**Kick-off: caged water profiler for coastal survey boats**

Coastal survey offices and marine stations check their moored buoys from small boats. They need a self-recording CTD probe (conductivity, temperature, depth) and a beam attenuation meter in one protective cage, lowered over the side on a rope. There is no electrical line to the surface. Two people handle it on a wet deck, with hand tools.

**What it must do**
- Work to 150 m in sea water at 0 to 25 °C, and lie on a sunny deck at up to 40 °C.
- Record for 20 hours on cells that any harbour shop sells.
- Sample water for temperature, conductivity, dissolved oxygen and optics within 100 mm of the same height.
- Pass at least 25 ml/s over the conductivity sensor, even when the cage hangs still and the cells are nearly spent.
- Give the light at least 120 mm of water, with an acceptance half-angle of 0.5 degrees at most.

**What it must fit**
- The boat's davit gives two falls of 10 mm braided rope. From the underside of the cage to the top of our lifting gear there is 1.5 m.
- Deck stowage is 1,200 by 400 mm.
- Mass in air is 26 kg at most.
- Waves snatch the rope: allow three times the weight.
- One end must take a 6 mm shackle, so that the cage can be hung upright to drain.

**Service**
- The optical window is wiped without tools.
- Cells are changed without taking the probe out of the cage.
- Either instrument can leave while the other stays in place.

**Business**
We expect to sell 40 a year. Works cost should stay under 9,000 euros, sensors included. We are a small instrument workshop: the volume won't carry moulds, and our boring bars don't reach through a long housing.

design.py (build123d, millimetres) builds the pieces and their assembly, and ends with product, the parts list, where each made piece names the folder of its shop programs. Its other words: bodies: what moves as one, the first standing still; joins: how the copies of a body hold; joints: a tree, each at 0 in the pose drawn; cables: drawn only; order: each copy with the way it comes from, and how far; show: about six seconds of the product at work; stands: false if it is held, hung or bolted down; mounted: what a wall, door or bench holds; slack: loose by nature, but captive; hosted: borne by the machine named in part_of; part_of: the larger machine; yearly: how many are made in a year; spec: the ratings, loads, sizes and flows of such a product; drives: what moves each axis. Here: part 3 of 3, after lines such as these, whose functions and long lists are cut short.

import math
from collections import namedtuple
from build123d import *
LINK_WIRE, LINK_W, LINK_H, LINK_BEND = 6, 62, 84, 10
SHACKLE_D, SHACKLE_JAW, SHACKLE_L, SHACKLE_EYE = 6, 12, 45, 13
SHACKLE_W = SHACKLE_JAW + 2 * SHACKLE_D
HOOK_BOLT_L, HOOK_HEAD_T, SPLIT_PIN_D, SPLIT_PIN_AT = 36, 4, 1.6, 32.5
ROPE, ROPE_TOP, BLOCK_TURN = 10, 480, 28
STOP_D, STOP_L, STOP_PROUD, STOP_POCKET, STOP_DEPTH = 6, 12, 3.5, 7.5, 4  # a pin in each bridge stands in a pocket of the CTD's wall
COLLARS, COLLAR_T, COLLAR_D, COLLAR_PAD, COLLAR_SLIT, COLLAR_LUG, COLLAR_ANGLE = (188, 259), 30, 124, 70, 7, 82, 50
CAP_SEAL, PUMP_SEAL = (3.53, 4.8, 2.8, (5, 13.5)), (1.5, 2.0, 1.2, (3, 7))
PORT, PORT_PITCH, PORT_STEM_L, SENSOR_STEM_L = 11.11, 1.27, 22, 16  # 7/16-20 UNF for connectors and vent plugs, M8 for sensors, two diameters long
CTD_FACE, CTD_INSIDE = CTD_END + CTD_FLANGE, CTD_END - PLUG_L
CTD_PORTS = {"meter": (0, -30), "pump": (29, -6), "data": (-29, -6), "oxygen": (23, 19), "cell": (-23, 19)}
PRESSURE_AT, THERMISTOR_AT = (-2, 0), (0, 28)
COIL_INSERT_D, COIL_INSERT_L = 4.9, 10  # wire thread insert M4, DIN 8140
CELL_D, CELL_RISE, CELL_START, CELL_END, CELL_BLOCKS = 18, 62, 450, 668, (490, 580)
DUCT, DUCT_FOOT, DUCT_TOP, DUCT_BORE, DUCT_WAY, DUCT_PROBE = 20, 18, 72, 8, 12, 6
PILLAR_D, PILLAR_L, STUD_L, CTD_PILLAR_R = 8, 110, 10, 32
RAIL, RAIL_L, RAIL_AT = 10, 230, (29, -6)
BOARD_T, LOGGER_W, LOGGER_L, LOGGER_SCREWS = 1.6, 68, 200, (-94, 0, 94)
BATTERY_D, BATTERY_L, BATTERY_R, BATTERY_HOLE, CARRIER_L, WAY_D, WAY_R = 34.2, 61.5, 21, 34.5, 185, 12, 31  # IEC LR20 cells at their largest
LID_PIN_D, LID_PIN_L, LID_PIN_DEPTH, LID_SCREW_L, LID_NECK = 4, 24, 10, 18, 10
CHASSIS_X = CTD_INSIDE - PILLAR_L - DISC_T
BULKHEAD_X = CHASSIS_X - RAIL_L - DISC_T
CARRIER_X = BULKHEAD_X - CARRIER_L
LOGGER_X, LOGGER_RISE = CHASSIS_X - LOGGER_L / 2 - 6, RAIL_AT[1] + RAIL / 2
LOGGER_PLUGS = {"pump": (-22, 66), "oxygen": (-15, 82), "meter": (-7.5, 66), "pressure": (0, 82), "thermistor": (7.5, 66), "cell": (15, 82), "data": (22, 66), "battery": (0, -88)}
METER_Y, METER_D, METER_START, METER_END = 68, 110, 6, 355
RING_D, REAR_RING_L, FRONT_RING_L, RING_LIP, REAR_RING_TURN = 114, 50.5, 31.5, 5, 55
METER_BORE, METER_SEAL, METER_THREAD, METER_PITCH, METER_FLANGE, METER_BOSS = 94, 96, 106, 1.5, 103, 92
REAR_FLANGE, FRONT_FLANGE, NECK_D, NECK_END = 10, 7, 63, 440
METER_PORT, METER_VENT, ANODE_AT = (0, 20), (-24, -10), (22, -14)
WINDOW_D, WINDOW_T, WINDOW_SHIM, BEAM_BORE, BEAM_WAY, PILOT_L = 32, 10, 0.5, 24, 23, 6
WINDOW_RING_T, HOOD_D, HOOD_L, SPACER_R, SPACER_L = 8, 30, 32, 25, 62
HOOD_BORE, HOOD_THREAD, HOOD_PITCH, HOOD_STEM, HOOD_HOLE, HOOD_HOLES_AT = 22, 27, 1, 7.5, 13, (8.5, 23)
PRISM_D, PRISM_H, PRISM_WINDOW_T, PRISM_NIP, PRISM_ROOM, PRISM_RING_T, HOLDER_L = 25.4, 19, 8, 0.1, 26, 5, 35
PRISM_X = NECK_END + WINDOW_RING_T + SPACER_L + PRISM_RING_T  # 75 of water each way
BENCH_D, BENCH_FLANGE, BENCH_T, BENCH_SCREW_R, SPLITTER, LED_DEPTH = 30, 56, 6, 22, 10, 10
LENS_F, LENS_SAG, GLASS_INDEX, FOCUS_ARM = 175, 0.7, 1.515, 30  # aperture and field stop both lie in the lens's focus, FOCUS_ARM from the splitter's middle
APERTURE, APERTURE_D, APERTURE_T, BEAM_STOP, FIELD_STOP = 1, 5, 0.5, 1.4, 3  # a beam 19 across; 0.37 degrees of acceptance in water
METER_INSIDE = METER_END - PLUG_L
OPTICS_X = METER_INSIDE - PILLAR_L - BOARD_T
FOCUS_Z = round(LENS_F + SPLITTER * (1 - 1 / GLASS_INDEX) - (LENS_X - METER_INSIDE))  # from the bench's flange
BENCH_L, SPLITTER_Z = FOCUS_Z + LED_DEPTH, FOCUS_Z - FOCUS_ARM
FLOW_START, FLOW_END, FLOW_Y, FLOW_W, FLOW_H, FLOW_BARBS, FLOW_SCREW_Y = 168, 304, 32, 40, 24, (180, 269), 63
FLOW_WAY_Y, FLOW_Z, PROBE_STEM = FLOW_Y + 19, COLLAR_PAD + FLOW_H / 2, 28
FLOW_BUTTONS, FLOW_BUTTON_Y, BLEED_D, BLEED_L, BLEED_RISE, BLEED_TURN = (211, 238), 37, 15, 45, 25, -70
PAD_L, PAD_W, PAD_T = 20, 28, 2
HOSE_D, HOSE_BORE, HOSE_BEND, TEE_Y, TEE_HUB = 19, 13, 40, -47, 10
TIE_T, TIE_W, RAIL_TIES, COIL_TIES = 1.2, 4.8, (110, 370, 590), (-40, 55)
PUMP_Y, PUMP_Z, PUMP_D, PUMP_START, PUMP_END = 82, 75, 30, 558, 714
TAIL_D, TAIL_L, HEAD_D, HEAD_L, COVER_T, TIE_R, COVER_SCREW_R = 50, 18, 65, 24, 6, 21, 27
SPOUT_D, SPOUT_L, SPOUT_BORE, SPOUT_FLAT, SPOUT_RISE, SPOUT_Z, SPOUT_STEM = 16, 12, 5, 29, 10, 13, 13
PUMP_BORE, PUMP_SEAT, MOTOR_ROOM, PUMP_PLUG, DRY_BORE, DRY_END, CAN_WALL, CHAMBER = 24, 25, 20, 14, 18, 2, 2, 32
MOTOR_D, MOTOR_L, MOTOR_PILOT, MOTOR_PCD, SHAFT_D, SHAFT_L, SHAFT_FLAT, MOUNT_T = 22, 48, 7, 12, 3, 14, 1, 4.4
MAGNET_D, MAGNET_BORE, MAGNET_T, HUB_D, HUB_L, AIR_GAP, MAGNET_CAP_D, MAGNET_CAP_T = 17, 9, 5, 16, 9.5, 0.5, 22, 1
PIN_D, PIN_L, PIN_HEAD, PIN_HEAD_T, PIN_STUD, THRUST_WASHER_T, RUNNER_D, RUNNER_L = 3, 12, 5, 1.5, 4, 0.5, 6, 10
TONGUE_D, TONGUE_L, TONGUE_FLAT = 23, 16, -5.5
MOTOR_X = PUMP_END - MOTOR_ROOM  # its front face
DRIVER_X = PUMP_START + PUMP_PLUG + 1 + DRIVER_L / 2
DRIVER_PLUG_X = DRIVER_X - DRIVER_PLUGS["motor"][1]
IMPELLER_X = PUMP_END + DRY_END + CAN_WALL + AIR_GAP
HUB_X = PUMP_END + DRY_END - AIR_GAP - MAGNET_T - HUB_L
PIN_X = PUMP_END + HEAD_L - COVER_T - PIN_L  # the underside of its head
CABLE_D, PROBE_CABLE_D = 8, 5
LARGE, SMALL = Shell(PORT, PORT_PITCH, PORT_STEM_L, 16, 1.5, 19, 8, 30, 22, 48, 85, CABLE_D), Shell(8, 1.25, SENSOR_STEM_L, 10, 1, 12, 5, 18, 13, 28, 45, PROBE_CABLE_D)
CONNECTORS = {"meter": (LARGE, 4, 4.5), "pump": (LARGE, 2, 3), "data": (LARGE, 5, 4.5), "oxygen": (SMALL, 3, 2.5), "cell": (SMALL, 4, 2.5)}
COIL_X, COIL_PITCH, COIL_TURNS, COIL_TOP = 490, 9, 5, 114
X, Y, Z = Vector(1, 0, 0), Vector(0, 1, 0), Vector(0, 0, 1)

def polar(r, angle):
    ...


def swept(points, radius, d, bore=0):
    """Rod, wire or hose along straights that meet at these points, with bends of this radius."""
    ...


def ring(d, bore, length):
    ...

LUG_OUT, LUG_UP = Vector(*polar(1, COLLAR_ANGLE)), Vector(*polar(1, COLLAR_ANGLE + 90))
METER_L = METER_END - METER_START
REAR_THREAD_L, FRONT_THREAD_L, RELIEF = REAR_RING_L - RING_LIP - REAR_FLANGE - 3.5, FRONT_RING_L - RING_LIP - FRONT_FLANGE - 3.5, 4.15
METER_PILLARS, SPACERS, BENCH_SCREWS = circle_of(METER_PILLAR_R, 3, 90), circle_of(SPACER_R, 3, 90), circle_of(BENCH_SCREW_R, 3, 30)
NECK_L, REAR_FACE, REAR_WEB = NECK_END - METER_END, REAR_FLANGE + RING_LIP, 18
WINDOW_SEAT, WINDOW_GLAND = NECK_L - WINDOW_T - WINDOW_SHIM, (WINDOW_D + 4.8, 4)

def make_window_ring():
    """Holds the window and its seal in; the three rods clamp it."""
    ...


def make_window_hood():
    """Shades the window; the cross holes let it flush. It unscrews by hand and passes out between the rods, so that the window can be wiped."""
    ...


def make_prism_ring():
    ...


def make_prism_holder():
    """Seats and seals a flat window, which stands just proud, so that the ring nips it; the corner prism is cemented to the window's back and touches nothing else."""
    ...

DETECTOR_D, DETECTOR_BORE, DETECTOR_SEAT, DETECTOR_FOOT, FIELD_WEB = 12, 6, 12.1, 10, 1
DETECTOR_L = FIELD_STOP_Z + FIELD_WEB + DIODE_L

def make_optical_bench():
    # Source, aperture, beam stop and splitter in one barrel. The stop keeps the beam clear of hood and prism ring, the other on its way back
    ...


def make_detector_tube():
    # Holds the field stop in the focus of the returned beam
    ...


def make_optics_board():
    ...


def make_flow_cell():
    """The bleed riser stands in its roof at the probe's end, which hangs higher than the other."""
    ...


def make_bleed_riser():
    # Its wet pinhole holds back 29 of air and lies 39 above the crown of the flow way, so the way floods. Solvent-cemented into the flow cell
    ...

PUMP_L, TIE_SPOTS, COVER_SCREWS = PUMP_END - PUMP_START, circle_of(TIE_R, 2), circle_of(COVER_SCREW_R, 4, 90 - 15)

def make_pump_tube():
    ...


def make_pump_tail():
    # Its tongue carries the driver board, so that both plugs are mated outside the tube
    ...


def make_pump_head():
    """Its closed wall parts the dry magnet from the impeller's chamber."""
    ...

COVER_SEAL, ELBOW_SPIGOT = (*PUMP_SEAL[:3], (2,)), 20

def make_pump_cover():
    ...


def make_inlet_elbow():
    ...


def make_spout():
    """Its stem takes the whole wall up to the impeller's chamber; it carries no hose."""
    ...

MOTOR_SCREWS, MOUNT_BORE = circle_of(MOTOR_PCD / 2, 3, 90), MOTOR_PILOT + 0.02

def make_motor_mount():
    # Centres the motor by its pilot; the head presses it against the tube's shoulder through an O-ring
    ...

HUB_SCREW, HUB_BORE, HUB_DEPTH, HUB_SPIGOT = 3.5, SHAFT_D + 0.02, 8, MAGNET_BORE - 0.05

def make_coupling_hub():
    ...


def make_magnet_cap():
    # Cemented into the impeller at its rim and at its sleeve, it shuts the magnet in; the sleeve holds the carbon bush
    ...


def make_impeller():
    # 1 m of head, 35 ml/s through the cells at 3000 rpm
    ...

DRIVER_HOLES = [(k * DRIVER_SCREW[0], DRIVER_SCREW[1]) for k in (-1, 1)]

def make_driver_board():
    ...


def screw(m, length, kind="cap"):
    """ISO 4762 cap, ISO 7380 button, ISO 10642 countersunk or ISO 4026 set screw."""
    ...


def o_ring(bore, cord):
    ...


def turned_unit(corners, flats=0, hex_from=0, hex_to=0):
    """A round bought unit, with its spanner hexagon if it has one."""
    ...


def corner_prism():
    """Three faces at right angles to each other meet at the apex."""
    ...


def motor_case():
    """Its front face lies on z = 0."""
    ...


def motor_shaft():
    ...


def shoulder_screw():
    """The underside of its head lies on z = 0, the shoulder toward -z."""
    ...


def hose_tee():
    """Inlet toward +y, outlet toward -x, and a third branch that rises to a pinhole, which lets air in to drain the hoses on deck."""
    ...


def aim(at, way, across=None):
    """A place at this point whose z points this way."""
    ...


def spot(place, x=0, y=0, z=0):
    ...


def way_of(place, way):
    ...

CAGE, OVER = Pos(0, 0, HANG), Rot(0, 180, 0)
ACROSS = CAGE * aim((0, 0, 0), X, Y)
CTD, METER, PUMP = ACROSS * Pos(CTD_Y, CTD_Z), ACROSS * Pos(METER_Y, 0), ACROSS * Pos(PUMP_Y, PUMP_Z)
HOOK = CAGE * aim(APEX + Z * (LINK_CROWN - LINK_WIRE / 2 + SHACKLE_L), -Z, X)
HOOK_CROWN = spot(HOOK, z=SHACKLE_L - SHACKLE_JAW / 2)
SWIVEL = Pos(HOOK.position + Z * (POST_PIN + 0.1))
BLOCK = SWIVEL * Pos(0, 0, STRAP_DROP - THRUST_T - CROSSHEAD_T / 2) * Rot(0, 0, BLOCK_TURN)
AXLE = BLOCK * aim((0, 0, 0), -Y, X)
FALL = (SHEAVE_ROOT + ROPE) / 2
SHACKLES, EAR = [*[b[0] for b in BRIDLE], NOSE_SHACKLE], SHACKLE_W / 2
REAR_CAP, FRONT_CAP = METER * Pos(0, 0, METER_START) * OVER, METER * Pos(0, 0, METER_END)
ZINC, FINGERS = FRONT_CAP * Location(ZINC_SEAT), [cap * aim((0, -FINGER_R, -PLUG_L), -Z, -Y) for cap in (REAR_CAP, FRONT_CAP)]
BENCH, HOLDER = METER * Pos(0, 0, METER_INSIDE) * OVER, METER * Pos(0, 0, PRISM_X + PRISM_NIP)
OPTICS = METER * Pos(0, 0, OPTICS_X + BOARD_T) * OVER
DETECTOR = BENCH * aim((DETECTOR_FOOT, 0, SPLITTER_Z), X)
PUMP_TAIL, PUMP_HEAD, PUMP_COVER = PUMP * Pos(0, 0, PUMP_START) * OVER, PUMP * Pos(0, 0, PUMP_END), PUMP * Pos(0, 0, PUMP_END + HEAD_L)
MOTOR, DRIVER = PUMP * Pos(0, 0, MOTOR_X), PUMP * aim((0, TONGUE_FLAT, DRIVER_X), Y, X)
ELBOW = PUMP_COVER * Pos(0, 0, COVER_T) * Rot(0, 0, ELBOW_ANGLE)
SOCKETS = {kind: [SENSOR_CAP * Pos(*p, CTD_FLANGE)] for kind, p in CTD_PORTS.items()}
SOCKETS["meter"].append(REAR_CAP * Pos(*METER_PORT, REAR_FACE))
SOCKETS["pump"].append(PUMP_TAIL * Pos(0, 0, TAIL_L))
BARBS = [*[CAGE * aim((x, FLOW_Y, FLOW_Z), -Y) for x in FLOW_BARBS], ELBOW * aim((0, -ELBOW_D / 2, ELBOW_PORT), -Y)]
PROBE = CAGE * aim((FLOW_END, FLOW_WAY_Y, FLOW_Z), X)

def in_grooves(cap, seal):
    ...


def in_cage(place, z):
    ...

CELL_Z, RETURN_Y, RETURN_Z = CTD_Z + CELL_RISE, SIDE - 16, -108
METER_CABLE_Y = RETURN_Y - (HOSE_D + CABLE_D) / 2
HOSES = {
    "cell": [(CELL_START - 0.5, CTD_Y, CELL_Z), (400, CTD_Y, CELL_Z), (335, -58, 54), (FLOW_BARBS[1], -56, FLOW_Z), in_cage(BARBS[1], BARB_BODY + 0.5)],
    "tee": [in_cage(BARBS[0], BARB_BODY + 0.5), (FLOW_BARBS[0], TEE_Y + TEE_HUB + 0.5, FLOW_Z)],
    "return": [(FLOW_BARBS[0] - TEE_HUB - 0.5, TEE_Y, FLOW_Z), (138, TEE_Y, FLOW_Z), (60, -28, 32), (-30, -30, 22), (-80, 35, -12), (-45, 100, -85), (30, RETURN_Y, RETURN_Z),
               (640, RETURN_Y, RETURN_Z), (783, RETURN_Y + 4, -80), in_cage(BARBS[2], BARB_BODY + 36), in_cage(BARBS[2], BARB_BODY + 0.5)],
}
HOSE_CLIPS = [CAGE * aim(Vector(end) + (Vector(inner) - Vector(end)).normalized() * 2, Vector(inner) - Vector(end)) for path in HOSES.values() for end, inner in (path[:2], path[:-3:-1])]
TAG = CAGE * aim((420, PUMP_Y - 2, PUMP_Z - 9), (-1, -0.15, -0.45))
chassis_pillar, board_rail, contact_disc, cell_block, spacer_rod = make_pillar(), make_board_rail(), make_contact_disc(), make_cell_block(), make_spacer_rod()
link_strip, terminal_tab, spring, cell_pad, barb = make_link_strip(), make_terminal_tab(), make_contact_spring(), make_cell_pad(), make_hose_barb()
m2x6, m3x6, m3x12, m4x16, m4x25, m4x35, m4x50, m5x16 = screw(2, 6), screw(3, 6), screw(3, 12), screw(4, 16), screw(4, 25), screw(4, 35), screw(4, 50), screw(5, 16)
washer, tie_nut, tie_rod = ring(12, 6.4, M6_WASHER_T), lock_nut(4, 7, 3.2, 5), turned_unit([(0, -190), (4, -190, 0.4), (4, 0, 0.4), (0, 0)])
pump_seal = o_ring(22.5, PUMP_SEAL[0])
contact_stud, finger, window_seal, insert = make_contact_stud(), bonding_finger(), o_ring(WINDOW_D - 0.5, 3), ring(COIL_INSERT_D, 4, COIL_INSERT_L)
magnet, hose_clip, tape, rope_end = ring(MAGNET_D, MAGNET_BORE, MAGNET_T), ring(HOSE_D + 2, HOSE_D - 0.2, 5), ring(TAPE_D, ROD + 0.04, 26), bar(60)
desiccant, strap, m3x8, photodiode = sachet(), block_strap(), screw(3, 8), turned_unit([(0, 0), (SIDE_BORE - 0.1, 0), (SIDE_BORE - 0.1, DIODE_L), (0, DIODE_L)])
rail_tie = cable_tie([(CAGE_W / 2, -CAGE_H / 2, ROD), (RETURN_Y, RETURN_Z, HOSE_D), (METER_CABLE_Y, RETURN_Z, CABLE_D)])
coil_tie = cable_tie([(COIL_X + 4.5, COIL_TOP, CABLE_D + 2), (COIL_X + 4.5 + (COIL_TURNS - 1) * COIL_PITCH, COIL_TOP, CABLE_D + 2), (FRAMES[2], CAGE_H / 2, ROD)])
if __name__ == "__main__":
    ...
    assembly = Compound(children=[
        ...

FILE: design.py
        FRONT_CAP * Pos(0, 0, NECK_L) * turned_unit([(0, -WINDOW_T - LENS_SAG), (12, 0.2 - WINDOW_T - LENS_SAG), (BEAM_BORE - 1, -WINDOW_T), (WINDOW_D, -WINDOW_T, 0.3), (WINDOW_D, 0, 0.3), (0, 0)]),  # Lens window-1
        FRONT_CAP * Pos(0, 0, NECK_L - WINDOW_GLAND[1] / 2) * window_seal,  # Window O-ring-1
        FRONT_CAP * Pos(0, 0, NECK_L) * make_window_ring(),  # Window ring-1
        FRONT_CAP * Pos(0, 0, NECK_L + WINDOW_RING_T) * make_window_hood(),  # Window hood-1
        *[FRONT_CAP * Pos(*p, NECK_L + WINDOW_RING_T) * spacer_rod for p in SPACERS],  # Spacer rod
        METER * Pos(0, 0, PRISM_X - PRISM_RING_T) * make_prism_ring(),  # Prism ring-1
        HOLDER * make_prism_holder(),  # Prism holder-1
        METER * Pos(0, 0, PRISM_X) * turned_unit([(0, 0), (WINDOW_D, 0, 0.3), (WINDOW_D, PRISM_WINDOW_T, 0.3), (0, PRISM_WINDOW_T)]),  # Prism window-1
        METER * Pos(0, 0, PRISM_X + PRISM_WINDOW_T) * corner_prism(),  # Corner prism-1
        HOLDER * Pos(0, 0, WINDOW_GLAND[1] / 2) * window_seal,  # Prism O-ring-1
        *[HOLDER * Pos(*p, HOLDER_L) * m4x50 for p in SPACERS],  # Prism screw

        BENCH * make_optical_bench(),  # Optical bench-1
        *[BENCH * Pos(*p, BENCH_T) * screw(4, 12) for p in BENCH_SCREWS],  # Bench screw
        BENCH * Pos(0, 0, BENCH_L + 1) * OVER * turned_unit([(0, -4), (2, -4), (2, 0), (5.8, 0), (5.8, 1), (5, 1), (5, 8.6, 2), (0, 8.6)]),  # LED-1
        BENCH * Pos(0, -1, SPLITTER_Z) * Box(SPLITTER, SPLITTER + 2, SPLITTER),  # Beam splitter-1
        BENCH * Pos(0, 0, FOCUS_Z) * ring(APERTURE_D, APERTURE, APERTURE_T),  # Aperture disc-1
        DETECTOR * make_detector_tube(),  # Detector tube-1
        *[place * photodiode for place in (BENCH * aim((-BENCH_D / 2, 0, SPLITTER_Z), X), DETECTOR * Pos(0, 0, DETECTOR_L) * OVER)],  # Photodiode
        *[METER * Pos(*p, METER_INSIDE) * OVER * chassis_pillar for p in METER_PILLARS],  # Pillar
        OPTICS * make_optics_board(),  # Optics board-1
        *[OPTICS * Pos(*p, BOARD_T) * screw(4, 8) for p in METER_PILLARS],  # Optics screw
        *[place * desiccant for place in (CTD * aim((-20, RAIL_AT[1] - RAIL / 2, BULKHEAD_X + 70), -Y, X), REAR_CAP * aim((6, -14, REAR_FACE - REAR_WEB), -Z, Y))],  # Desiccant

        CAGE * Pos(FLOW_START, FLOW_Y, COLLAR_PAD) * make_flow_cell(),  # Flow cell-1
        CAGE * Pos(FLOW_BARBS[1], FLOW_WAY_Y, COLLAR_PAD + FLOW_H) * make_bleed_riser(),  # Bleed riser-1
        *[CAGE * Pos(x, FLOW_SCREW_Y, COLLAR_PAD + FLOW_H) * Rot(0, 0, turn) * cell_pad for x, turn in zip(COLLARS, (0, 180))],  # Cell pad
        *[CAGE * Pos(x, FLOW_SCREW_Y, COLLAR_PAD + FLOW_H + PAD_T) * m4x35 for x in COLLARS],  # Flow cell screw
        *[CAGE * Pos(x, FLOW_BUTTON_Y, COLLAR_PAD + FLOW_H) * screw(3, 6, "button") for x in FLOW_BUTTONS],  # Blanking screw
        *[place * barb for place in BARBS],  # Hose barb
        PROBE * turned_unit([(0, -PROBE_STEM - 8), (6, -PROBE_STEM - 8), (6, -PROBE_STEM), (14, -PROBE_STEM, 0.7), (14, 0), (18, 0), (18, 35), (8, 47), (0, 47)], 19, 0, 6),  # Oxygen probe-1
        CAGE * Pos(FLOW_BARBS[0], TEE_Y, FLOW_Z) * hose_tee(),  # Bleed tee-1
        CAGE * swept(HOSES["cell"], HOSE_BEND, HOSE_D, HOSE_BORE),  # Cell hose-1
        CAGE * swept(HOSES["tee"], HOSE_BEND, HOSE_D, HOSE_BORE),  # Tee hose-1
        CAGE * swept(HOSES["return"], HOSE_BEND, HOSE_D, HOSE_BORE),  # Return hose-1
        *[place * hose_clip for place in HOSE_CLIPS],  # Hose clip
        *[ACROSS * Pos(0, 0, x) * rail_tie for x in RAIL_TIES],  # Rail tie
        *[CAGE * aim((0, y, 0), -Y, X) * coil_tie for y in COIL_TIES],  # Coil tie
        TAG * ring(16, CABLE_D, 26),  # Cable tag-1

        PUMP * Pos(0, 0, PUMP_START) * make_pump_tube(),  # Pump tube-1
        PUMP_TAIL * make_pump_tail(),  # Pump tail-1
        PUMP_HEAD * make_pump_head(),  # Pump head-1
        PUMP_COVER * make_pump_cover(),  # Pump cover-1
        ELBOW * make_inlet_elbow(),  # Inlet elbow-1
        PUMP_HEAD * aim((-SPOUT_FLAT, SPOUT_RISE, SPOUT_Z), -X) * make_spout(),  # Spout-1
        *[place * pump_seal for cap in (PUMP_TAIL, PUMP_HEAD) for place in in_grooves(cap, PUMP_SEAL)],  # Pump O-ring
        in_grooves(PUMP_COVER, COVER_SEAL)[0] * o_ring(29.5, PUMP_SEAL[0]),  # Cover O-ring-1
        *[PUMP_HEAD * Pos(*p, 8 - 190) * OVER * tie_rod for p in TIE_SPOTS],  # Tie rod
        *[PUMP_TAIL * Pos(*p, TAIL_L) * tie_nut for p in TIE_SPOTS],  # Tie nut
        *[PUMP_COVER * Pos(*p, COVER_T) * m3x12 for p in COVER_SCREWS],  # Cover screw
        MOTOR * motor_case(),  # Pump stator-1
        MOTOR * motor_shaft(),  # Pump rotor-1
        MOTOR * make_motor_mount(),  # Motor mount-1
        *[MOTOR * Pos(*p, MOUNT_T) * screw(2, 8) for p in MOTOR_SCREWS],  # Motor screw
        MOTOR * Pos(0, 0, (MOUNT_T + MOTOR_ROOM - PUMP_PLUG) / 2) * o_ring(20, 2),  # Motor O-ring-1
        PUMP * Pos(0, 0, HUB_X) * make_coupling_hub(),  # Coupling hub-1
        PUMP * aim((0, SHAFT_FLAT + 5, HUB_X + HUB_SCREW), Y) * screw(3, 5, "set"),  # Set screw-1
        *[PUMP * Pos(0, 0, x) * magnet for x in (HUB_X + HUB_L, IMPELLER_X + MAGNET_CAP_T)],  # Coupling magnet
        PUMP * Pos(0, 0, IMPELLER_X) * make_impeller(),  # Impeller-1
        PUMP * Pos(0, 0, IMPELLER_X) * make_magnet_cap(),  # Magnet cap-1
        PUMP * Pos(0, 0, PIN_X) * OVER * shoulder_screw(),  # Impeller pin-1
        PUMP * Pos(0, 0, PIN_X) * ring(PIN_HEAD, PIN_D + 0.1, THRUST_WASHER_T),  # Thrust washer-1
        PUMP * Pos(0, 0, PIN_X + THRUST_WASHER_T) * ring(RUNNER_D, PIN_D + 0.06, RUNNER_L),  # Impeller bush-1
        DRIVER * make_driver_board(),  # Driver board-1
        *[DRIVER * Pos(*p, BOARD_T) * m2x6 for p in DRIVER_HOLES],  # Driver screw
    ])


# ---------------------------------------------------------------- product
STEEL, TITANIUM, ALLOY, BRASS, TURNING_BRASS, ACETAL, PVC = "stainless steel 316", "titanium grade 2", "aluminium 6061-T6", "brass C260", "brass C360", "acetal (POM)", "PVC"
SPRING_STEEL = "stainless spring steel 301"
BRIGHT, WHITE, BLACK, GREY, ANODISED, RUBBER = "stainless steel", "white plastic", "black plastic", "#5f6f7a plastic", "black anodised", "black rubber"
COUNT = {}


def made(name, count, material, finish, **more):
    COUNT[name] = count
    return name, {"folder": name.lower().replace(" ", "_"), "material": material, "finish": finish, **more}


def bought(name, count, sold_as, finish=BRIGHT, material=STEEL, **more):
    COUNT[name] = count
    return name, {"bought": sold_as, "finish": finish, "material": material, **more}


def thread(male, d, pitch, start, end, at=(0, 0)):
    return {"male": male, "d": d, "pitch": pitch, "from": [*at, start], "to": [*at, end]}


def each(name, *numbers):
    return [f"{name}-{k}" for k in numbers or range(1, COUNT[name] + 1)]


def connector_pair(kind, socket, plug, sold_as="cable plug with locking sleeve and moulded boot", finish=BLACK):
    (s, poles, _), count = CONNECTORS[kind], len(SOCKETS[kind])
    size, grams = ("7/16-20, 5 A", (45, 20 if kind == "data" else 35)) if s is LARGE else ("M8, 2 A", (12, 8))
    sleeve = (s.body, s.body_pitch, s.hexagon + 3, s.height - 2)
    return [bought(socket, count, f"wet-mate bulkhead connector, {poles} poles, keyed, {size}, long stem, with face seal", RUBBER, grams=grams[0],
                   threads=[thread(True, s.thread, s.pitch, 0, -s.stem), thread(True, *sleeve)]),
            bought(plug, count, f"wet-mate {sold_as}, {poles} poles, keyed, for {size}", finish, ACETAL, grams=grams[1], threads=[thread(False, *sleeve)])]


M8_STEM, PORT_STEM = [thread(True, 8, 1.25, 0, -SENSOR_STEM_L)], thread(True, PORT, PORT_PITCH, 0, -PORT_STEM_L)
SWIVEL_BLOCK, PUMP_MOTOR = "stainless swivel block for 10 mm rope, riveted, with ball bearing swivel, working load 400 kg", "brushless motor 22 x 48 with ball bearings, 12 V 5 W, 18 mNm/A, 1.6 ohm"
PIECES = dict([
    bought("Rope end", 2, "braided polyester rope 10 mm, from the ship's davit and winch", "#2f4a3c plastic", "fabric", grams=5),
    bought("Block strap", 2, SWIVEL_BLOCK, grams=29), bought("Crosshead", 1, SWIVEL_BLOCK, grams=57), bought("Cheek", 2, SWIVEL_BLOCK, BLACK, ACETAL, grams=28),
    bought("Sheave axle", 1, SWIVEL_BLOCK, grams=24), bought("Sheave", 1, SWIVEL_BLOCK, "#f0ecd8 plastic", ACETAL, grams=78),
    bought("Swivel post", 1, SWIVEL_BLOCK, grams=58), bought("Thrust ball race", 1, SWIVEL_BLOCK, grams=6),
    bought("Hook shackle", 1, "long D shackle 6 mm, bolt type, bow", grams=30),
    bought("Hook bolt", 1, "long D shackle 6 mm, bolt type, its own plain-shank bolt", grams=10, threads=[thread(True, 6, 1, -SHACKLE_W, -HOOK_BOLT_L)]),
    bought("Lock nut M6", 1, "ISO7040 M6"), bought("Split pin", 1, "split pin ISO 1234 1.6 x 10", grams=0.2),
    bought("Shackle", 5, "long D shackle 6 mm, bow", grams=30, threads=[{"male": False, "d": 6, "pitch": 1, "from": [-SHACKLE_JAW / 2, 0, 0], "to": [-SHACKLE_JAW / 2 - SHACKLE_D, 0, 0]}]),
    bought("Shackle pin", 5, "long D shackle 6 mm, screw pin", grams=8, threads=[thread(True, 6, 1, -SHACKLE_JAW - SHACKLE_D, -SHACKLE_JAW - 2 * SHACKLE_D)]),
    bought("Master link", 1, "delta quick link 6 mm with screw gate", grams=45),
    bought("Fore leg", 2, "wire rope sling 3 mm 7x19 with swaged thimble eyes", grams=50), bought("Aft leg", 2, "wire rope sling 3 mm 7x19 with swaged thimble eyes", grams=50),

    made("Rail", 4, STEEL, BRIGHT), made("Nose hoop", 2, STEEL, BRIGHT), made("Cross bar", 8, STEEL, BRIGHT), made("Post", 4, STEEL, BRIGHT),
    made("Cranked bar", 6, STEEL, BRIGHT), made("Lifting plate", 1, STEEL, BRIGHT), made("Corner lug", 4, STEEL, BRIGHT),
    made("Seat fork", 3, STEEL, BRIGHT), made("Seat ledge", 3, STEEL, BRIGHT),
    bought("Yellow tape", 3, "adhesive rubber tape 25 mm, wound on", "#d8d830 rubber", "rubber", grams=6),
    bought("Black tape", 1, "adhesive rubber tape 25 mm, wound on", RUBBER, "rubber", grams=35),

    made("Bridge", 2, ACETAL, WHITE), made("Saddle", 1, ACETAL, WHITE), made("Clamp cap", 3, ACETAL, WHITE), made("Pump clamp", 1, ACETAL, WHITE),
    made("Keel", 1, STEEL, BRIGHT), made("Collar", 2, ACETAL, BLACK),
    bought("Ledge screw", 3, "ISO4762 M6x20"), bought("Ledge washer", 3, "thick washer DIN 7349 M6, 17 x 3", grams=4.6),
    bought("Collar screw", 4, "ISO4762 M4x30"), bought("Collar washer", 4, "ISO7089 M4"), bought("Keel screw", 4, "ISO4762 M5x16"), bought("Washer M6", 14, "ISO7089 M6"),
    bought("Screw M6x45", 2, "ISO4762 M6x45"), bought("Screw M6x100", 4, "ISO4762 M6x100"), bought("Screw M6x150", 2, "ISO4762 M6x150"),
    bought("Clamp nut", 6, "ISO7040 M6"), bought("Stop pin", 2, "ISO2338 6x12"),
    bought("Near spring stack", 3, "disc spring stack, 6 of DIN 2093 A 12.5 in series, 6.0 free, 550 N at 4.8", material=SPRING_STEEL, grams=3.1),
    bought("Far spring stack", 3, "disc spring stack, 8 of DIN 2093 B 12.5 in series, 6.8 free, 260 N at 4.8", material=SPRING_STEEL, grams=2.9),

    made("CTD tube", 1, ACETAL, WHITE), made("Battery cap", 1, ACETAL, WHITE), made("Sensor cap", 1, ACETAL, WHITE),
    made("Cell block", 2, PVC, WHITE), made("Intake duct", 1, PVC, BLACK), made("Guard", 1, STEEL, "white paint"),
    made("Pillar", 7, ALLOY, "aluminium", threads=[thread(True, 4, 0.7, -1.5, -STUD_L), thread(False, 4, 0.7, PILLAR_L, PILLAR_L - 12)]),
    made("Chassis disc", 1, ACETAL, WHITE), made("Board rail", 2, ALLOY, "aluminium"), made("Logger board", 1, "FR4", "green plastic"),
    made("Contact disc", 2, ACETAL, WHITE), made("Battery carrier", 1, ACETAL, BLACK), made("Link strip", 2, BRASS, "nickel"),
    made("Terminal tab", 2, BRASS, "nickel"), made("Contact spring", 3, "spring steel", "nickel"), made("Contact stud", 3, TURNING_BRASS, "nickel"),
    bought("Thread insert", 4, "wire thread insert M4 x 10, DIN 8140", grams=0.4, threads=[thread(True, COIL_INSERT_D, 0.7, 0, COIL_INSERT_L), thread(False, 4, 0.7, 0, COIL_INSERT_L)]),
    bought("Lid screw", 1, "captive knurled thumb screw M4 x 18, plastic head", BLACK, grams=8, threads=[thread(True, 4, 0.7, -LID_NECK, -LID_SCREW_L)]), bought("Lid pin", 2, "ISO2338 4x24"),
    bought("CTD O-ring", 4, "ORING 75x3.53", RUBBER, "rubber NBR"), bought("Cap screw", 8, "ISO4762 M4x25"), bought("Block screw", 4, "ISO10642 M3x35"),
    bought("Guard screw", 4, "ISO7380 M3x8"), bought("Sunk screw", 6, "ISO10642 M4x16"), bought("Screw M4x16", 4, "ISO4762 M4x16"), bought("Screw M3x6", 6, "ISO4762 M3x6"),
    bought("Contact screw", 4, "ISO4762 M3x8"),
    bought("Vent plug", 2, "vent and relief plug 7/16-20, long stem, with face seal", grams=22, threads=[PORT_STEM]),
    *connector_pair("meter", "Bulkhead connector", "Cable plug"), *connector_pair("pump", "Pump connector", "Pump plug"),
    *connector_pair("data", "Data connector", "Switch plug", "shorting plug with locking sleeve, the on switch", WHITE),
    *connector_pair("oxygen", "Oxygen connector", "Oxygen plug"), *connector_pair("cell", "Conductivity connector", "Conductivity plug"),
    bought("Pressure port", 1, "pressure port M8 with oil-filled capillary and face seal", grams=12, threads=M8_STEM),
    bought("Pressure transducer", 1, "strain-gauge pressure sensor 20 bar M8 with face seal", grams=40, threads=M8_STEM),
    bought("Thermistor", 1, "sheathed thermistor probe 10 kilohm M8 with face seal", grams=12, threads=M8_STEM),
    bought("Conductivity cell", 1, "three-electrode conductivity sensor, potted, four-wire lead", WHITE, "TPU", grams=75),
    bought("D cell", 9, "alkaline battery cell D (LR20) 1.5 V 15 Ah", "#b87333 paint", "steel DC01", grams=140),
    bought("Desiccant", 2, "self-adhesive silica gel pack 10 g", "white fabric", "fabric", grams=10),

    made("Meter tube", 1, ALLOY, ANODISED, threads=[thread(True, METER_THREAD, METER_PITCH, 0, REAR_THREAD_L), thread(True, METER_THREAD, METER_PITCH, METER_L, METER_L - FRONT_THREAD_L)]),
    made("Rear cap", 1, ALLOY, ANODISED), made("Front cap", 1, ALLOY, ANODISED),
    made("Rear ring", 1, PVC, GREY, threads=[thread(False, METER_THREAD, METER_PITCH, REAR_RING_L, RING_LIP + REAR_FLANGE + 2)]),
    made("Front ring", 1, PVC, BLACK, threads=[thread(False, METER_THREAD, METER_PITCH, FRONT_RING_L, RING_LIP + FRONT_FLANGE + 2)]),
    made("Window ring", 1, ACETAL, BLACK, threads=[thread(False, HOOD_THREAD, HOOD_PITCH, WINDOW_RING_T, 0)]),
    made("Window hood", 1, ACETAL, BLACK, threads=[thread(True, HOOD_THREAD, HOOD_PITCH, -2.5, -HOOD_STEM)]), made("Prism ring", 1, ACETAL, BLACK), made("Prism holder", 1, ACETAL, BLACK),
    made("Spacer rod", 3, STEEL, BRIGHT, threads=[thread(True, 4, 0.7, -1.5, -WINDOW_RING_T - STUD_L), thread(False, 4, 0.7, SPACER_L, SPACER_L - 12)]),
    made("Optical bench", 1, ALLOY, ANODISED), made("Detector tube", 1, ALLOY, ANODISED), made("Optics board", 1, "FR4", "green plastic"), bought("Optics screw", 3, "ISO4762 M4x8"),
    bought("Meter O-ring", 4, "ORING 89x3.53", RUBBER, "rubber NBR"), bought("Window O-ring", 1, "ORING 31.5x3", RUBBER, "rubber NBR"), bought("Prism O-ring", 1, "ORING 31.5x3", RUBBER, "rubber NBR"),
    bought("Anode", 1, "zinc anode 18 x 10 with M5 stud", "zinc", "zinc", grams=19, threads=[thread(True, 5, 0.8, 0, -8)]),
    bought("Neck anode", 1, "zinc plate anode 45 x 20 x 5", "zinc", "zinc", grams=30), bought("Anode screw", 2, "ISO10642 M4x12"),
    bought("Bonding finger", 2, "earthing spring finger 0.3 x 6, tinned", "nickel", "phosphor bronze", grams=0.3, flexible=True), bought("Finger screw", 2, "ISO4762 M3x6"),
    bought("Window shim", 1, "PTFE shim washer 24 x 32 x 0.5", WHITE, "PTFE", grams=0.4),
    bought("Lens window", 1, f"plano-convex lens window 32 x 10, f {LENS_F}", "clear", "glass", grams=21),
    bought("Corner prism", 1, "corner cube prism 25.4 x 19, backs silvered and lacquered", "clear", "glass", grams=12), bought("Prism window", 1, "plane optical window 32 x 8", "clear", "glass", grams=16),
    bought("Beam splitter", 1, "beam splitter cube 10 on its base", "clear", "glass", grams=3), bought("Aperture disc", 1, "blackened aperture disc 5 x 0.5, hole 1 mm", "blackened steel", grams=0.1),
    bought("LED", 1, "light-emitting diode 5 mm 660 nm 20 mA", "red plastic", "PC", grams=0.3), bought("Photodiode", 2, "silicon photodiode sensor TO-5, chip 3.6 x 3.6", grams=1.5),
    bought("Prism screw", 3, "ISO4762 M4x50"), bought("Bench screw", 3, "ISO4762 M4x12"),

    made("Flow cell", 1, PVC, BLACK), made("Bleed riser", 1, PVC, BLACK), made("Cell pad", 2, STEEL, BRIGHT), made("Hose barb", 3, STEEL, BRIGHT),
    bought("Flow cell screw", 2, "ISO4762 M4x35"), bought("Blanking screw", 2, "ISO7380 M3x6"),
    bought("Oxygen probe", 1, "potted oxygen sensor M14 with face seal, 0 to 3 V", BLACK, ACETAL, grams=30, threads=[thread(True, 14, 1.5, 0, -PROBE_STEM)]),
    bought("Bleed tee", 1, "hose tee 13 mm with air-bleed pinhole", WHITE, ACETAL, grams=18),
    *[bought(name, 1, "soft PVC hose 13 x 19", "#b9d4e0 plastic", "TPE", tube=HOSE_D) for name in ("Cell hose", "Tee hose", "Return hose")],
    *[bought(name, count, "cable tie band 4.8 mm", BLACK, "PA6", grams=1, flexible=True) for name, count in (("Hose clip", 6), ("Rail tie", 3), ("Coil tie", 2))],
    bought("Cable tag", 1, "rubber marker tag for 8 mm cable", "#e6e63c rubber", "rubber", grams=5),

    made("Pump tube", 1, TITANIUM, BRIGHT), made("Pump tail", 1, ACETAL, WHITE), made("Pump cover", 1, PVC, WHITE),
    made("Pump head", 1, ACETAL, WHITE, threads=[thread(False, 4, 0.7, 0, 10, at) for at in TIE_SPOTS]),
    made("Inlet elbow", 1, PVC, GREY), made("Spout", 1, ACETAL, WHITE, threads=[thread(True, 10, 1.5, -2.5, -SPOUT_STEM)]), made("Motor mount", 1, ALLOY, "aluminium"),
    made("Magnet cap", 1, PVC, BLACK), made("Coupling hub", 1, ALLOY, "aluminium"), made("Impeller", 1, PVC, BLACK), made("Driver board", 1, "FR4", "green plastic"),
    bought("Pump O-ring", 4, "ORING 22.5x1.5", RUBBER, "rubber NBR"), bought("Cover O-ring", 1, "ORING 29.5x1.5", RUBBER, "rubber NBR"),
    bought("Tie rod", 2, "ROD M4x190"), bought("Tie nut", 2, "ISO10511 M4"), bought("Cover screw", 4, "ISO4762 M3x12"), bought("Driver screw", 2, "ISO4762 M2x6"),
    bought("Pump stator", 1, PUMP_MOTOR, grams=80, threads=[thread(False, 2, 0.4, 0, -4.5, at) for at in MOTOR_SCREWS]),
    bought("Pump rotor", 1, PUMP_MOTOR, grams=4), bought("Motor screw", 3, "ISO4762 M2x8"), bought("Set screw", 1, "ISO4026 M3x5"),
    bought("Coupling magnet", 2, "four-pole ring magnet 17 x 9 x 5, epoxy coated", "black paint", "steel DC01", grams=6),
    bought("Impeller pin", 1, "ground shoulder screw 3 x 12, M2, low head", grams=1, threads=[thread(True, 2, 0.4, -PIN_L, -PIN_L - PIN_STUD)]),
    bought("Thrust washer", 1, "lapped ceramic thrust washer 3 x 5 x 0.5", WHITE, "glass", grams=0.03),
    bought("Impeller bush", 1, "carbon sleeve bush 3 x 6 x 10", "dark grey plastic", "carbon graphite", grams=0.4), bought("Motor O-ring", 1, "ORING 20x2", RUBBER, "rubber NBR"),
])

BODIES = {
    "ship": each("Rope end"),
    "block": [*each("Block strap"), "Crosshead-1", *each("Cheek"), "Sheave axle-1", "Thrust ball race-1"],
    "sheave": ["Sheave-1"],
    "swivel": ["Swivel post-1"],
    "hook": ["Hook shackle-1", "Hook bolt-1", "Lock nut M6-1", "Split pin-1"],
    "pump rotor": ["Pump rotor-1", "Coupling hub-1", "Set screw-1", *each("Coupling magnet"), "Impeller-1", "Magnet cap-1", "Impeller bush-1"],
}
BODIES["package"] = [copy for name in PIECES for copy in each(name) if not any(copy in body for body in BODIES.values())]

# Screws in metal take a medium thread locker, and each screw pin of a shackle is seized to its bow with wire; neither is drawn
# The CTD's clamp bolts are set by the height of their springs. Screws in plastic are tightened to 1 N m (M6), 0.6 (M5), 0.4 (M4), 0.2 (M3) and 0.05 (M2).
ALONG_TOP, ALONG_BOTTOM = ["Rail-1", "Rail-2"], ["Rail-3", "Rail-4"]
WELDS = [*[(rail, "Nose hoop-1") for rail in ALONG_TOP], *[(rail, "Nose hoop-2") for rail in ALONG_BOTTOM], ("Cross bar-1", "Nose hoop-1"), ("Cross bar-5", "Nose hoop-2"),
         *[(b, rail) for b in each("Cross bar", 2, 3, 4) for rail in ALONG_TOP], *[(b, rail) for b in each("Cross bar", 6, 7, 8) for rail in ALONG_BOTTOM],
         *[(b, hoop) for b in [*each("Post", 1, 2), "Lifting plate-1"] for hoop in each("Nose hoop")], *[(f"Post-{3 + j}", rails[j]) for j in (0, 1) for rails in (ALONG_TOP, ALONG_BOTTOM)],
         *[(b, rails[k % 2]) for k, b in enumerate(each("Cranked bar")) for rails in (ALONG_TOP, ALONG_BOTTOM)],
         *zip(each("Corner lug"), ["Nose hoop-1", "Nose hoop-1", *ALONG_TOP]),
         *zip(each("Seat fork"), each("Cranked bar", 1, 3, 5)), *zip(each("Seat ledge"), each("Cranked bar", 2, 4, 6))]
LEGS = each("Fore leg") + each("Aft leg")
HOSE_ENDS = [("Cell hose-1", "Conductivity cell-1"), ("Cell hose-1", "Hose barb-2"), ("Tee hose-1", "Hose barb-1"), ("Tee hose-1", "Bleed tee-1"),
             ("Return hose-1", "Bleed tee-1"), ("Return hose-1", "Hose barb-3")]
JOINS = {
    "weld": WELDS,
    "linked": [*zip(LEGS, each("Shackle")), *[(leg, "Master link-1") for leg in LEGS]],
    "clamp": [*[(collar, "Meter tube-1") for collar in each("Collar")], *[(clip, end[0]) for clip, end in zip(each("Hose clip"), HOSE_ENDS)]],
    "tie": [*[(tie, part) for tie in each("Rail tie") for part in ("Rail-4", "Return hose-1")], *[(tie, "Cross bar-3") for tie in each("Coil tie")]],
    "press": [*HOSE_ENDS, *[(pin, "Battery carrier-1") for pin in each("Lid pin")], *zip(each("Stop pin"), each("Bridge"))],
    "solder": [*zip(each("Contact spring"), ("Link strip-1", "Link strip-2", "Terminal tab-2")), *zip(each("Contact stud"), ("Link strip-1", "Terminal tab-1", "Link strip-2"))],
    "glue": [*[(part, "Optical bench-1") for part in ("LED-1", "Aperture disc-1", "Beam splitter-1", "Photodiode-1", "Detector tube-1")], ("Photodiode-2", "Detector tube-1"),
             ("Bleed riser-1", "Flow cell-1"), *[(part, "Conductivity cell-1") for part in (*each("Cell block"), "Intake duct-1")],
             ("Corner prism-1", "Prism window-1"), ("Coupling magnet-1", "Coupling hub-1"), ("Coupling magnet-2", "Impeller-1"), ("Magnet cap-1", "Impeller-1"),
             ("Impeller bush-1", "Magnet cap-1"), ("Inlet elbow-1", "Pump cover-1"),
             *zip(each("Hose barb"), ("Flow cell-1", "Flow cell-1", "Inlet elbow-1")), ("Desiccant-1", "Board rail-1"), ("Desiccant-2", "Rear cap-1"),
             *zip(each("Yellow tape"), ("Post-4", "Cross bar-8", "Cross bar-8")), ("Black tape-1", "Post-3")],
    "magnet": [tuple(each("Coupling magnet"))],
}


def put(copies, way=None, travel=60):
    return {"put": [copies] if isinstance(copies, str) else copies, **({"from": list(way), "travel": travel} if way else {})}


def in_place(copies, how):
    return {**put(copies), "in_place": how}


def group(name, *steps):
    return {"group": name, "steps": list(steps)}


AXLE_WAY, SCREW_WAY, ZINC_WAY = way_of(AXLE, Z), way_of(METER, LUG_UP), way_of(ZINC, Z)
ORDER = [
    put("Nose hoop-2"), put(ALONG_BOTTOM, X), put(each("Cross bar", 5, 6, 7, 8), -Z), put(each("Post"), Z), put("Lifting plate-1", Z), put("Nose hoop-1", Z), put(ALONG_TOP, Z),
    put(each("Cross bar", 1, 2, 3, 4), Z), put(each("Cranked bar", 1, 3, 5), Y), put(each("Cranked bar", 2, 4, 6), -Y), put(each("Corner lug"), Z),
    put(each("Seat fork"), -Y), put(each("Seat ledge"), Y),

    group("motor", put(["Pump stator-1", "Pump rotor-1"]), put("Motor mount-1", X), put(each("Motor screw"), X), put("Coupling hub-1", X), put("Set screw-1", Z), put("Coupling magnet-1", X)),
    group("impeller", put("Impeller-1"), put("Coupling magnet-2", -X), put("Magnet cap-1", -X), put("Impeller bush-1", X)),
    group("cover", put("Pump cover-1"), put("Cover O-ring-1", -X), put("Inlet elbow-1", X), put("Hose barb-3", way_of(BARBS[2], Z)),
          put("@impeller", -X), put("Thrust washer-1", -X), put("Impeller pin-1", -X)),
    group("head", put("Pump head-1"), put("Pump O-ring-3", -X), put("Pump O-ring-4", -X), put("Spout-1", -Y), put("@cover", X), put(each("Cover screw"), X)),
    group("tail", put("Pump tail-1"), put("Pump O-ring-1", X), put("Pump O-ring-2", X), put("Pump connector-2", -X), put("Driver board-1", Z), put(each("Driver screw"), Z)),
    group("pump", put("Pump tube-1"), put("@motor", X, 100), put("Motor O-ring-1", X), put("@head", X), put(each("Tie rod"), -X), put("@tail", -X, 90), put(each("Tie nut"), -X)),

    group("bulkhead link", put("Link strip-1"), put(["Contact spring-1", "Contact stud-1"], -X)), group("bulkhead tab", put("Terminal tab-1"), put("Contact stud-2", -X)),
    group("battery lid link", put("Link strip-2"), put(["Contact spring-2", "Contact stud-3"], X)), group("battery lid tab", put("Terminal tab-2"), put("Contact spring-3", X)),
    *[group(name, put(f"Contact disc-{k}"), put(f"@{name} link", way), put(f"@{name} tab", way), put(each("Contact screw", 2 * k - 1, 2 * k), way))
      for k, name, way in ((1, "bulkhead", X), (2, "battery lid", -X))],
    group("board frame", put("Chassis disc-1"), put(each("Board rail"), -X), put(each("Screw M4x16", 1, 2), X)),
    group("battery pack", put("Battery carrier-1"), put(each("Lid pin"), -X), put(each("D cell", 1, 6, 9), -X, 200), put(each("D cell", 2, 5, 8), -X, 200), put(each("D cell", 3, 4, 7), -X, 200)),
    group("battery cap", put("Battery cap-1"), put("CTD O-ring-1", X), put("CTD O-ring-2", X), put("Vent plug-1", -X)),
    group("cell", put("Conductivity cell-1"), put("Cell block-2", X, 120), put("Cell block-1", -X, 80)),
    group("hull", put("CTD tube-1"), put(each("Thread insert"), -X)),
    group("ctd", put("Sensor cap-1"), put("CTD O-ring-3", -X), put("CTD O-ring-4", -X), put(["Pressure port-1", "Thermistor-1", "Oxygen connector-1", "Conductivity connector-1"], X),
          put(["Bulkhead connector-1", "Pump connector-1", "Data connector-1"], X), put("Pressure transducer-1", -X), put(each("Pillar", 1, 2, 3, 4), -X), put("@board frame", -X),
          put(each("Sunk screw", 1, 2, 3, 4), -X), put("Logger board-1", Z), put(each("Screw M3x6"), Z), put("Desiccant-1", -Z), put("@bulkhead", -X), put(each("Sunk screw", 5, 6), -X),
          put("@battery pack", -X), put(each("Screw M4x16", 3, 4), X, 25), put("@battery lid", -X), put("Lid screw-1", -X), put("@hull", -X, 640),
          put(each("Cap screw", 5, 6, 7, 8), X), put("@battery cap", -X), put(each("Cap screw", 1, 2, 3, 4), -X), put("@cell", Z), put(each("Block screw"), Z),
          put("Intake duct-1", X), put("Guard-1", Z), put(each("Guard screw", 1, 3), -Y), put(each("Guard screw", 2, 4), Y),
          put(["Oxygen plug-1", "Conductivity plug-1"], X), put(["Cable plug-1", "Pump plug-1", "Switch plug-1"], X)),

    group("bench", put("Optical bench-1"), put("Beam splitter-1", Z), put("Aperture disc-1", -X), put("LED-1", -X), put("Photodiode-1", Y), put("Detector tube-1", -Y), put("Photodiode-2", -Y)),
    group("rear cap", put("Rear cap-1"), put("Meter O-ring-1", X), put("Meter O-ring-2", X), put(["Desiccant-2", "Bonding finger-1"], X), put("Finger screw-1", X),
          put(["Bulkhead connector-2", "Vent plug-2", "Anode-1"], -X)),
    group("prism", put("Prism window-1"), put("Corner prism-1", X)),
    group("reflector", put("Prism holder-1"), put("@prism", -X), put("Prism O-ring-1", -X), put("Prism ring-1", -X)),
    group("flow cell", put("Flow cell-1"), put("Bleed riser-1", Z), put(each("Hose barb", 1, 2), -Y), put("Oxygen probe-1", X), put(each("Blanking screw"), Z)),
    group("meter", put("Front cap-1"), put("Meter O-ring-3", -X), put("Meter O-ring-4", -X), put("Bonding finger-2", -X), put("Finger screw-2", -X), put("@bench", -X),
          put(each("Bench screw"), -X, 120), put(each("Pillar", 5, 6, 7), -X), put("Optics board-1", -X), put(each("Optics screw"), -X),
          put("Meter tube-1", -X, 280), put("Front ring-1", X, 120), put("Collar-2", -X, 300), put("Collar-1", -X, 220), put(each("Collar washer"), SCREW_WAY), put(each("Collar screw"), SCREW_WAY),
          put("@rear cap", -X), put("Rear ring-1", -X, 100), put("Neck anode-1", ZINC_WAY), put(each("Anode screw"), ZINC_WAY),
          put("Window shim-1", X), put("Lens window-1", X), put("Window O-ring-1", X), put("Window ring-1", X), put(each("Spacer rod"), X), put("@reflector", X), put(each("Prism screw"), X),
          {**put("Window hood-1"), "path": [[HOOD_STEM + 2, 0, 0], [0, 0, -60]]}, put("Cable plug-2", -X)),

    # The bridges are set down on their seats; each instrument then goes in and out by itself at the square end.
    *[step for k in (1, 2) for step in (group(f"bridge {k}", put(f"Bridge-{k}"), put(f"Stop pin-{k}", -Z)), put(f"@bridge {k}", Z, 220))],
    put(each("Ledge washer", 1, 2), -Z), put(each("Ledge screw", 1, 2), -Z), put("Keel-1", X, 750), put(each("Keel screw", 1, 4), -Z),

    {**put("@meter"), "path": [[0, 0, 33], [920, 0, 0]]}, put(each("Keel screw", 2, 3), -Z), {**put("@flow cell"), "path": [[0, 0, 1], [100, 0, 0], [0, 0, 90]]},
    put(each("Cell pad"), Z), put(each("Flow cell screw"), Z),
    group("pump saddle", put("Saddle-1"), put("@pump", Z), put("Pump clamp-1", Z), put(each("Washer M6", 7, 8), Z), put(each("Screw M6x45"), Z)),
    {**put("@ctd"), "path": [[0, 0, -STOP_DEPTH], [830, 0, 0]]}, put("@pump saddle", X, 320), put("Ledge washer-3", -Z), put("Ledge screw-3", -Z), put(each("Clamp cap"), -Z, 120),
    put(each("Washer M6", *range(1, 7)), Z), put([*each("Screw M6x100"), *each("Screw M6x150")], Z, 160), put(each("Washer M6", *range(9, 15)), -Z),
    put([*each("Near spring stack"), *each("Far spring stack")], -Z), put(each("Clamp nut"), -Z), put("Pump plug-2", -X),
    put("Tee hose-1", -Y, 25), put("Bleed tee-1", -Y, 25), in_place(["Cell hose-1", "Return hose-1"], "threaded"), in_place([*each("Hose clip"), *each("Rail tie"), *each("Coil tie")], "tied"),
    in_place([*each("Yellow tape"), "Black tape-1", "Cable tag-1"], "wound"),

    *[step for k in range(5) for step in (put(f"Shackle-{k + 1}", way_of(SHACKLES[k], Z)), put(f"Shackle pin-{k + 1}", way_of(SHACKLES[k], X), 30))],
    group("bridle head", put("Hook shackle-1"), {**put("Master link-1"), "turn": {"at": list(HOOK_CROWN), "axis": [0, 1, 0], "angle": 90}, "path": [[SHACKLE_JAW - LINK_WIRE - 0.1, 0, 0], [0, 0, 70]]}),
    put("@bridle head", Z), in_place(LEGS, "threaded"),
    put([*BODIES["block"], "Sheave-1", "Swivel post-1"], Z), put("Hook bolt-1", X), put("Lock nut M6-1", -X), in_place("Split pin-1", "opened"), put(each("Rope end"), Z),
]


def cable(place, d, *stations, finish=RUBBER):
    """A cable on the package through stations (x, y, z, way) of this place."""
    return {"d": d, "finish": finish, "through": [["package", list(spot(place, *s[:3])), list(way_of(place, s[3]))] for s in stations]}


def leads(place, d, *stations, across=X, colours=("red", "black")):
    """Single wires side by side along one way."""
    shifts = [across * (k - (len(colours) - 1) / 2) * d * 1.05 for k in range(len(colours))]
    return [cable(place, d, *[(*(Vector(s[:3]) + shift), s[3]) for s in stations], finish=f"{colour} plastic") for shift, colour in zip(shifts, colours)]


def spare_turns(r, first, start, end, turns):
    """Spare length inside a housing, so that its cap or chassis can be drawn out while connected."""
    quarters = round(4 * turns)
    return [(*polar(r, first + 90 * k), start + (end - start) * k / quarters, (*polar(1, first + 90 * k + 90), 0)) for k in range(quarters + 1)]


def boot(kind, end, out):
    place = SOCKETS[kind][end]
    return (*in_cage(place, CONNECTORS[kind][0].boot_end), way_of(place, Z) * out)


def logger_lead(name, at, start):
    """From a fitting in the sensor cap, through the chassis disc, to its plug on the logger."""
    u, x, top = -LOGGER_PLUGS[name][0], LOGGER_X + LOGGER_PLUGS[name][1], LOGGER_RISE + BOARD_T
    return cable(CTD, 2.5, (*at, start, -Z), (*at, min(start, CTD_INSIDE) - 12, -Z), (0.72 * u, 14, CHASSIS_X + 16, -Z), (0.72 * u, 14, CHASSIS_X - 4, -Z), (u, 14, x + 13, -Z), (u, top, x, -Y), finish="grey plastic")


def coil(x):
    """One turn of the pump cable's spare length, under the third frame."""
    return [(x, -30, 62, -Y), (x + 1, -85, 62, -Y), (x + 2, -111, 88, Z), (x + 3, -85, COIL_TOP, Y), (x + 6, 100, COIL_TOP, Y), (x + 7, 134, 80, -Z), (x + 8, 100, 46, -Y), (x + COIL_PITCH, 40, 46, -Y)]


# Supply: nine LR20 cells, 13.5 V, 0.8 A at most, by a red and a black lead to the logger (fuse 2 A, reverse diode). The pale shorting plug closes that rail;
#   pulling it stops pump, meter and logger. The stop of the hoist belongs to the ship's winch.
# Logger rail 3.3 V, 30 mA: microcontroller, clock, flash, converter, RS-232; thermistor, pressure bridge and conductivity cell by their own leads, oxygen probe by the 5 mm cable.
#   Temperature, pressure and conductivity are read as ratios of their own excitation. A coin cell keeps the clock while the shorting plug is out.
#   Its regulator has a diode and 940 uF of its own, which carry it for 0.13 s or more when a knock lifts the cells off their contacts.
# Meter: 13.5 V, 0.06 A and RS-232 by an 8 mm cable.
# Pump: 3.8 W, 0.3 A from fresh cells and 0.47 A from spent ones at 9 V (0.7 A at the start), switched by the logger's MOSFET, by an 8 mm cable to the sensorless three-phase driver;
# Inside, each lead fits one header of its board only. Logger: battery JST XH 2, meter XH 4, pump PH 2, oxygen PH 3, pressure PH 4, data PH 5, thermistor ZH 2, cell ZH 4.
#   Optics board: supply PH 4, LED PH 2. Driver: supply PH 2, motor PH 3.
CABLES = [
    {"d": ROPE, "finish": "#2f4a3c plastic", "through": [[body, list(spot(BLOCK, x, 0, z)), list(way_of(BLOCK, way))] for body, x, z, way in (
        ("ship", -FALL, ROPE_TOP, -Z), ("block", -FALL, 0, -Z), ("block", -FALL * 0.707, -FALL * 0.707, X - Z), ("block", 0, -FALL, X),
        ("block", FALL * 0.707, -FALL * 0.707, X + Z), ("block", FALL, 0, Z), ("ship", FALL, ROPE_TOP, Z))]},
    cable(CAGE, CABLE_D, boot("meter", 1, 1), (-126, 62, -14, -Z), (-92, 46, -72, (1, 0.1, -0.6)), (-10, 80, -106, (1, 0.6, 0)), (80, METER_CABLE_Y, RETURN_Z, X), (620, METER_CABLE_Y, RETURN_Z, X),
          (725, 55, -106, (1, -1, 0)), (792, -32, -82, (0, -1, 0.7)), boot("meter", 0, -1)),
    cable(CAGE, CABLE_D, boot("pump", 1, 1), (*in_cage(TAG, 0), way_of(TAG, Z)), (*in_cage(TAG, 26), way_of(TAG, Z)), (376, 42, 46, -Y), (396, -4, 34, (1, -1, -0.2)), (452, -8, 42, (1, 0.2, 0.4)),
          *[station for k in range(COIL_TURNS) for station in coil(COIL_X + k * COIL_PITCH)][:-1], (540, 66, 44, (0.4, -1, -0.1)), (590, 38, 15, (1, 0, -0.4)), (690, 36, -10, X),
          (745, 30, -22, (1, -0.2, -0.1)), (782, -6, -28, -Y), boot("pump", 0, -1)),
    cable(CAGE, PROBE_CABLE_D, (*in_cage(PROBE, 47), X), (372, 32, 72, (0.3, -1, -0.5)), (396, -16, 40, (1, -0.6, -0.5)), (470, -10, 16, (1, 0.2, -0.2)), (560, 12, 8, X), (640, 22, 10, X), (735, 6, 8, (1, -0.2, 0)), (768, -22, 0, -Y),
          (740, -47, -6, -X), boot("oxygen", 0, -1)),
    cable(CTD, 3, (-CELL_D / 2, CELL_RISE, CELL_END - 8, -X), (-21, 59, CELL_END + 6, Z), (-23, 52, CELL_END + 38, Z), (-23, 36, CELL_END + 55, -Y),
          (*CTD_PORTS["cell"], CTD_FACE + SMALL.boot_end + 6, -Z), (*CTD_PORTS["cell"], CTD_FACE + SMALL.boot_end, -Z)),
    *[logger_lead(name, at, CTD_FACE - CONNECTORS[name][0].stem) for name, at in CTD_PORTS.items()],
    logger_lead("pressure", PRESSURE_AT, CTD_INSIDE - 30), logger_lead("thermistor", THERMISTOR_AT, CTD_FACE - SENSOR_STEM_L),
    cable(CTD, 1.6, (0, -24, BULKHEAD_X + 9, Z), (1, -12, BULKHEAD_X + 21, Y), (1, 4, BULKHEAD_X + 22, Y), (1, 15, BULKHEAD_X + 33, Z), (1, 0.6, LOGGER_X - 88, -Y), finish="red plastic"),
    cable(CTD, 1.6, (*polar(24, 150), CARRIER_X - 9, -Z), *spare_turns(26, 180, CARRIER_X - 19, CARRIER_X - 25, 1.5), (12, 26, CARRIER_X - 22, (-1, 0.5, 0.3)), (0, WAY_R, CARRIER_X - 9, Z), (0, WAY_R, BULKHEAD_X + 12, Z),
          (-1, 20, BULKHEAD_X + 34, (0, -0.6, 1)), (-1, 0.6, LOGGER_X - 88, -Y), finish=BLACK),
    cable(METER, 5, (*METER_PORT, METER_START - REAR_FACE + PORT_STEM_L, Z), (*METER_PORT, 32, Z), *spare_turns(32, 165, 64, 100, 2), (0, -22, 135, (1, 0.2, 1)),
          (18, 24, OPTICS_X - 22, Z), (18, 24, OPTICS_X, Z), finish="grey plastic"),  # four cores
    *leads(METER, 1, (0, 0, METER_INSIDE - BENCH_L - 5, -Z), (0, 0, OPTICS_X - 3, -Z), (0, -9, OPTICS_X - 12, -Y), (0, -18, OPTICS_X, Z)),
    *[lead for k, r in ((1, BENCH_D / 2), (-1, DETECTOR_FOOT + DETECTOR_L))
      for lead in leads(METER, 1, (k * r, 0, METER_INSIDE - SPLITTER_Z, k * X), (k * (r + 6), 0, METER_INSIDE - SPLITTER_Z - 7, -Z), (k * 21, 0, OPTICS_X + 14, -Z),
                        (k * 12, 0, OPTICS_X + 6, -k * X), (k * 4, 0, OPTICS_X - 2, -Z), (12, 2 * k - 1, OPTICS_X - 13, X), (20, 2 * k - 6, OPTICS_X, Z), across=Y, colours=("white", "black"))],
    *leads(PUMP, 1.3, (0, 0, PUMP_START - TAIL_L + PORT_STEM_L, Z), (0, 0, PUMP_START + PUMP_PLUG, Z), (3, 7, DRIVER_PLUG_X - 7, Z), (4, TONGUE_FLAT + BOARD_T, DRIVER_PLUG_X, -Y)),
    *leads(PUMP, 1, (-4, TONGUE_FLAT + BOARD_T, DRIVER_PLUG_X, Y), (-3.5, 7, DRIVER_PLUG_X + 7, Z), (3, 7, DRIVER_X + 22, Z), *spare_turns(8, 90, DRIVER_X + 31, DRIVER_X + 38, 2),
           (-5, 3, MOTOR_X - MOTOR_L - 3, Z), (-5, 3, MOTOR_X - MOTOR_L, Z), colours=("red", "yellow", "blue")),
]


def lowered(depth):
    """The sheave is an idler: it rolls along the standing fall of the rope."""
    return {"hoist": depth, "sheave": math.degrees(depth / FALL)}


PUMP_SPEED = 3000 * 6  # degrees a second; the pump takes 0.006 N m, its thrust washer 0.003, the coupling slips at 0.04
DEPTH = 150000  # the housings are rated for its 15 bar
product = {
    "name": "Caged CTD and beam attenuation meter on a four-leg bridle",
    "yearly": 40,
    "part_of": "ship's davit and winch",
    "pieces": PIECES,
    "bodies": BODIES,
    "joins": [[*pair, how] for how, pairs in JOINS.items() for pair in pairs],
    "joints": [
        {"name": "hoist", "type": "cord", "on": "ship", "moves": "block", "at": list(spot(BLOCK, -FALL, 0, ROPE_TOP)), "axis": [0, 0, -1], "range": [-400, DEPTH], "hosted": True},
        {"name": "sheave", "type": "hinge", "on": "block", "moves": "sheave", "at": list(AXLE.position), "axis": list(AXLE_WAY)},
        {"name": "yaw", "type": "hinge", "on": "block", "moves": "swivel", "at": list(SWIVEL.position), "axis": [0, 0, 1]},
        {"name": "roll", "type": "hinge", "on": "swivel", "moves": "hook", "at": list(HOOK.position), "axis": [1, 0, 0], "slack": True},
        {"name": "pitch", "type": "hinge", "on": "hook", "moves": "package", "at": list(HOOK_CROWN), "axis": [0, 1, 0], "slack": True},
        {"name": "pump", "type": "hinge", "on": "package", "moves": "pump rotor", "at": list(MOTOR.position), "axis": [1, 0, 0]},
    ],
    "drives": [{"joint": "pump", "by": ["Pump stator-1", "Pump rotor-1"], "rated": 0.012, "peak": 0.03, "speed": PUMP_SPEED}],
    "cables": CABLES,
    "order": ORDER,
    "show": [{"move": {**lowered(-380), "yaw": 20}, "seconds": 1.5}, {"move": {**lowered(-250), "pump": 1440, "yaw": 130, "roll": 5}, "seconds": 1.5},
             {"move": {**lowered(-130), "pump": 2880, "yaw": 250, "roll": -5, "pitch": 6}, "seconds": 1.5},
             {"move": {**lowered(0), "pump": 4320, "yaw": 360, "roll": 0, "pitch": 0}, "seconds": 1.5}],
    "stands": False,
    "mounted": each("Rope end"),
    "spec": {"grams": 23000,
             "volts": 13.5, "watts": 7, "run_hours": 20, "ip": 68,
             "flows": [{"of": "water", "bar": 0.1, "bore": 3, "in": list(spot(CTD, 0, DUCT_FOOT + 1, CELL_END + DUCT_WAY)), "out": list(spot(PUMP_HEAD, 1 - SPOUT_FLAT - SPOUT_L, SPOUT_RISE, SPOUT_Z))}]},
}
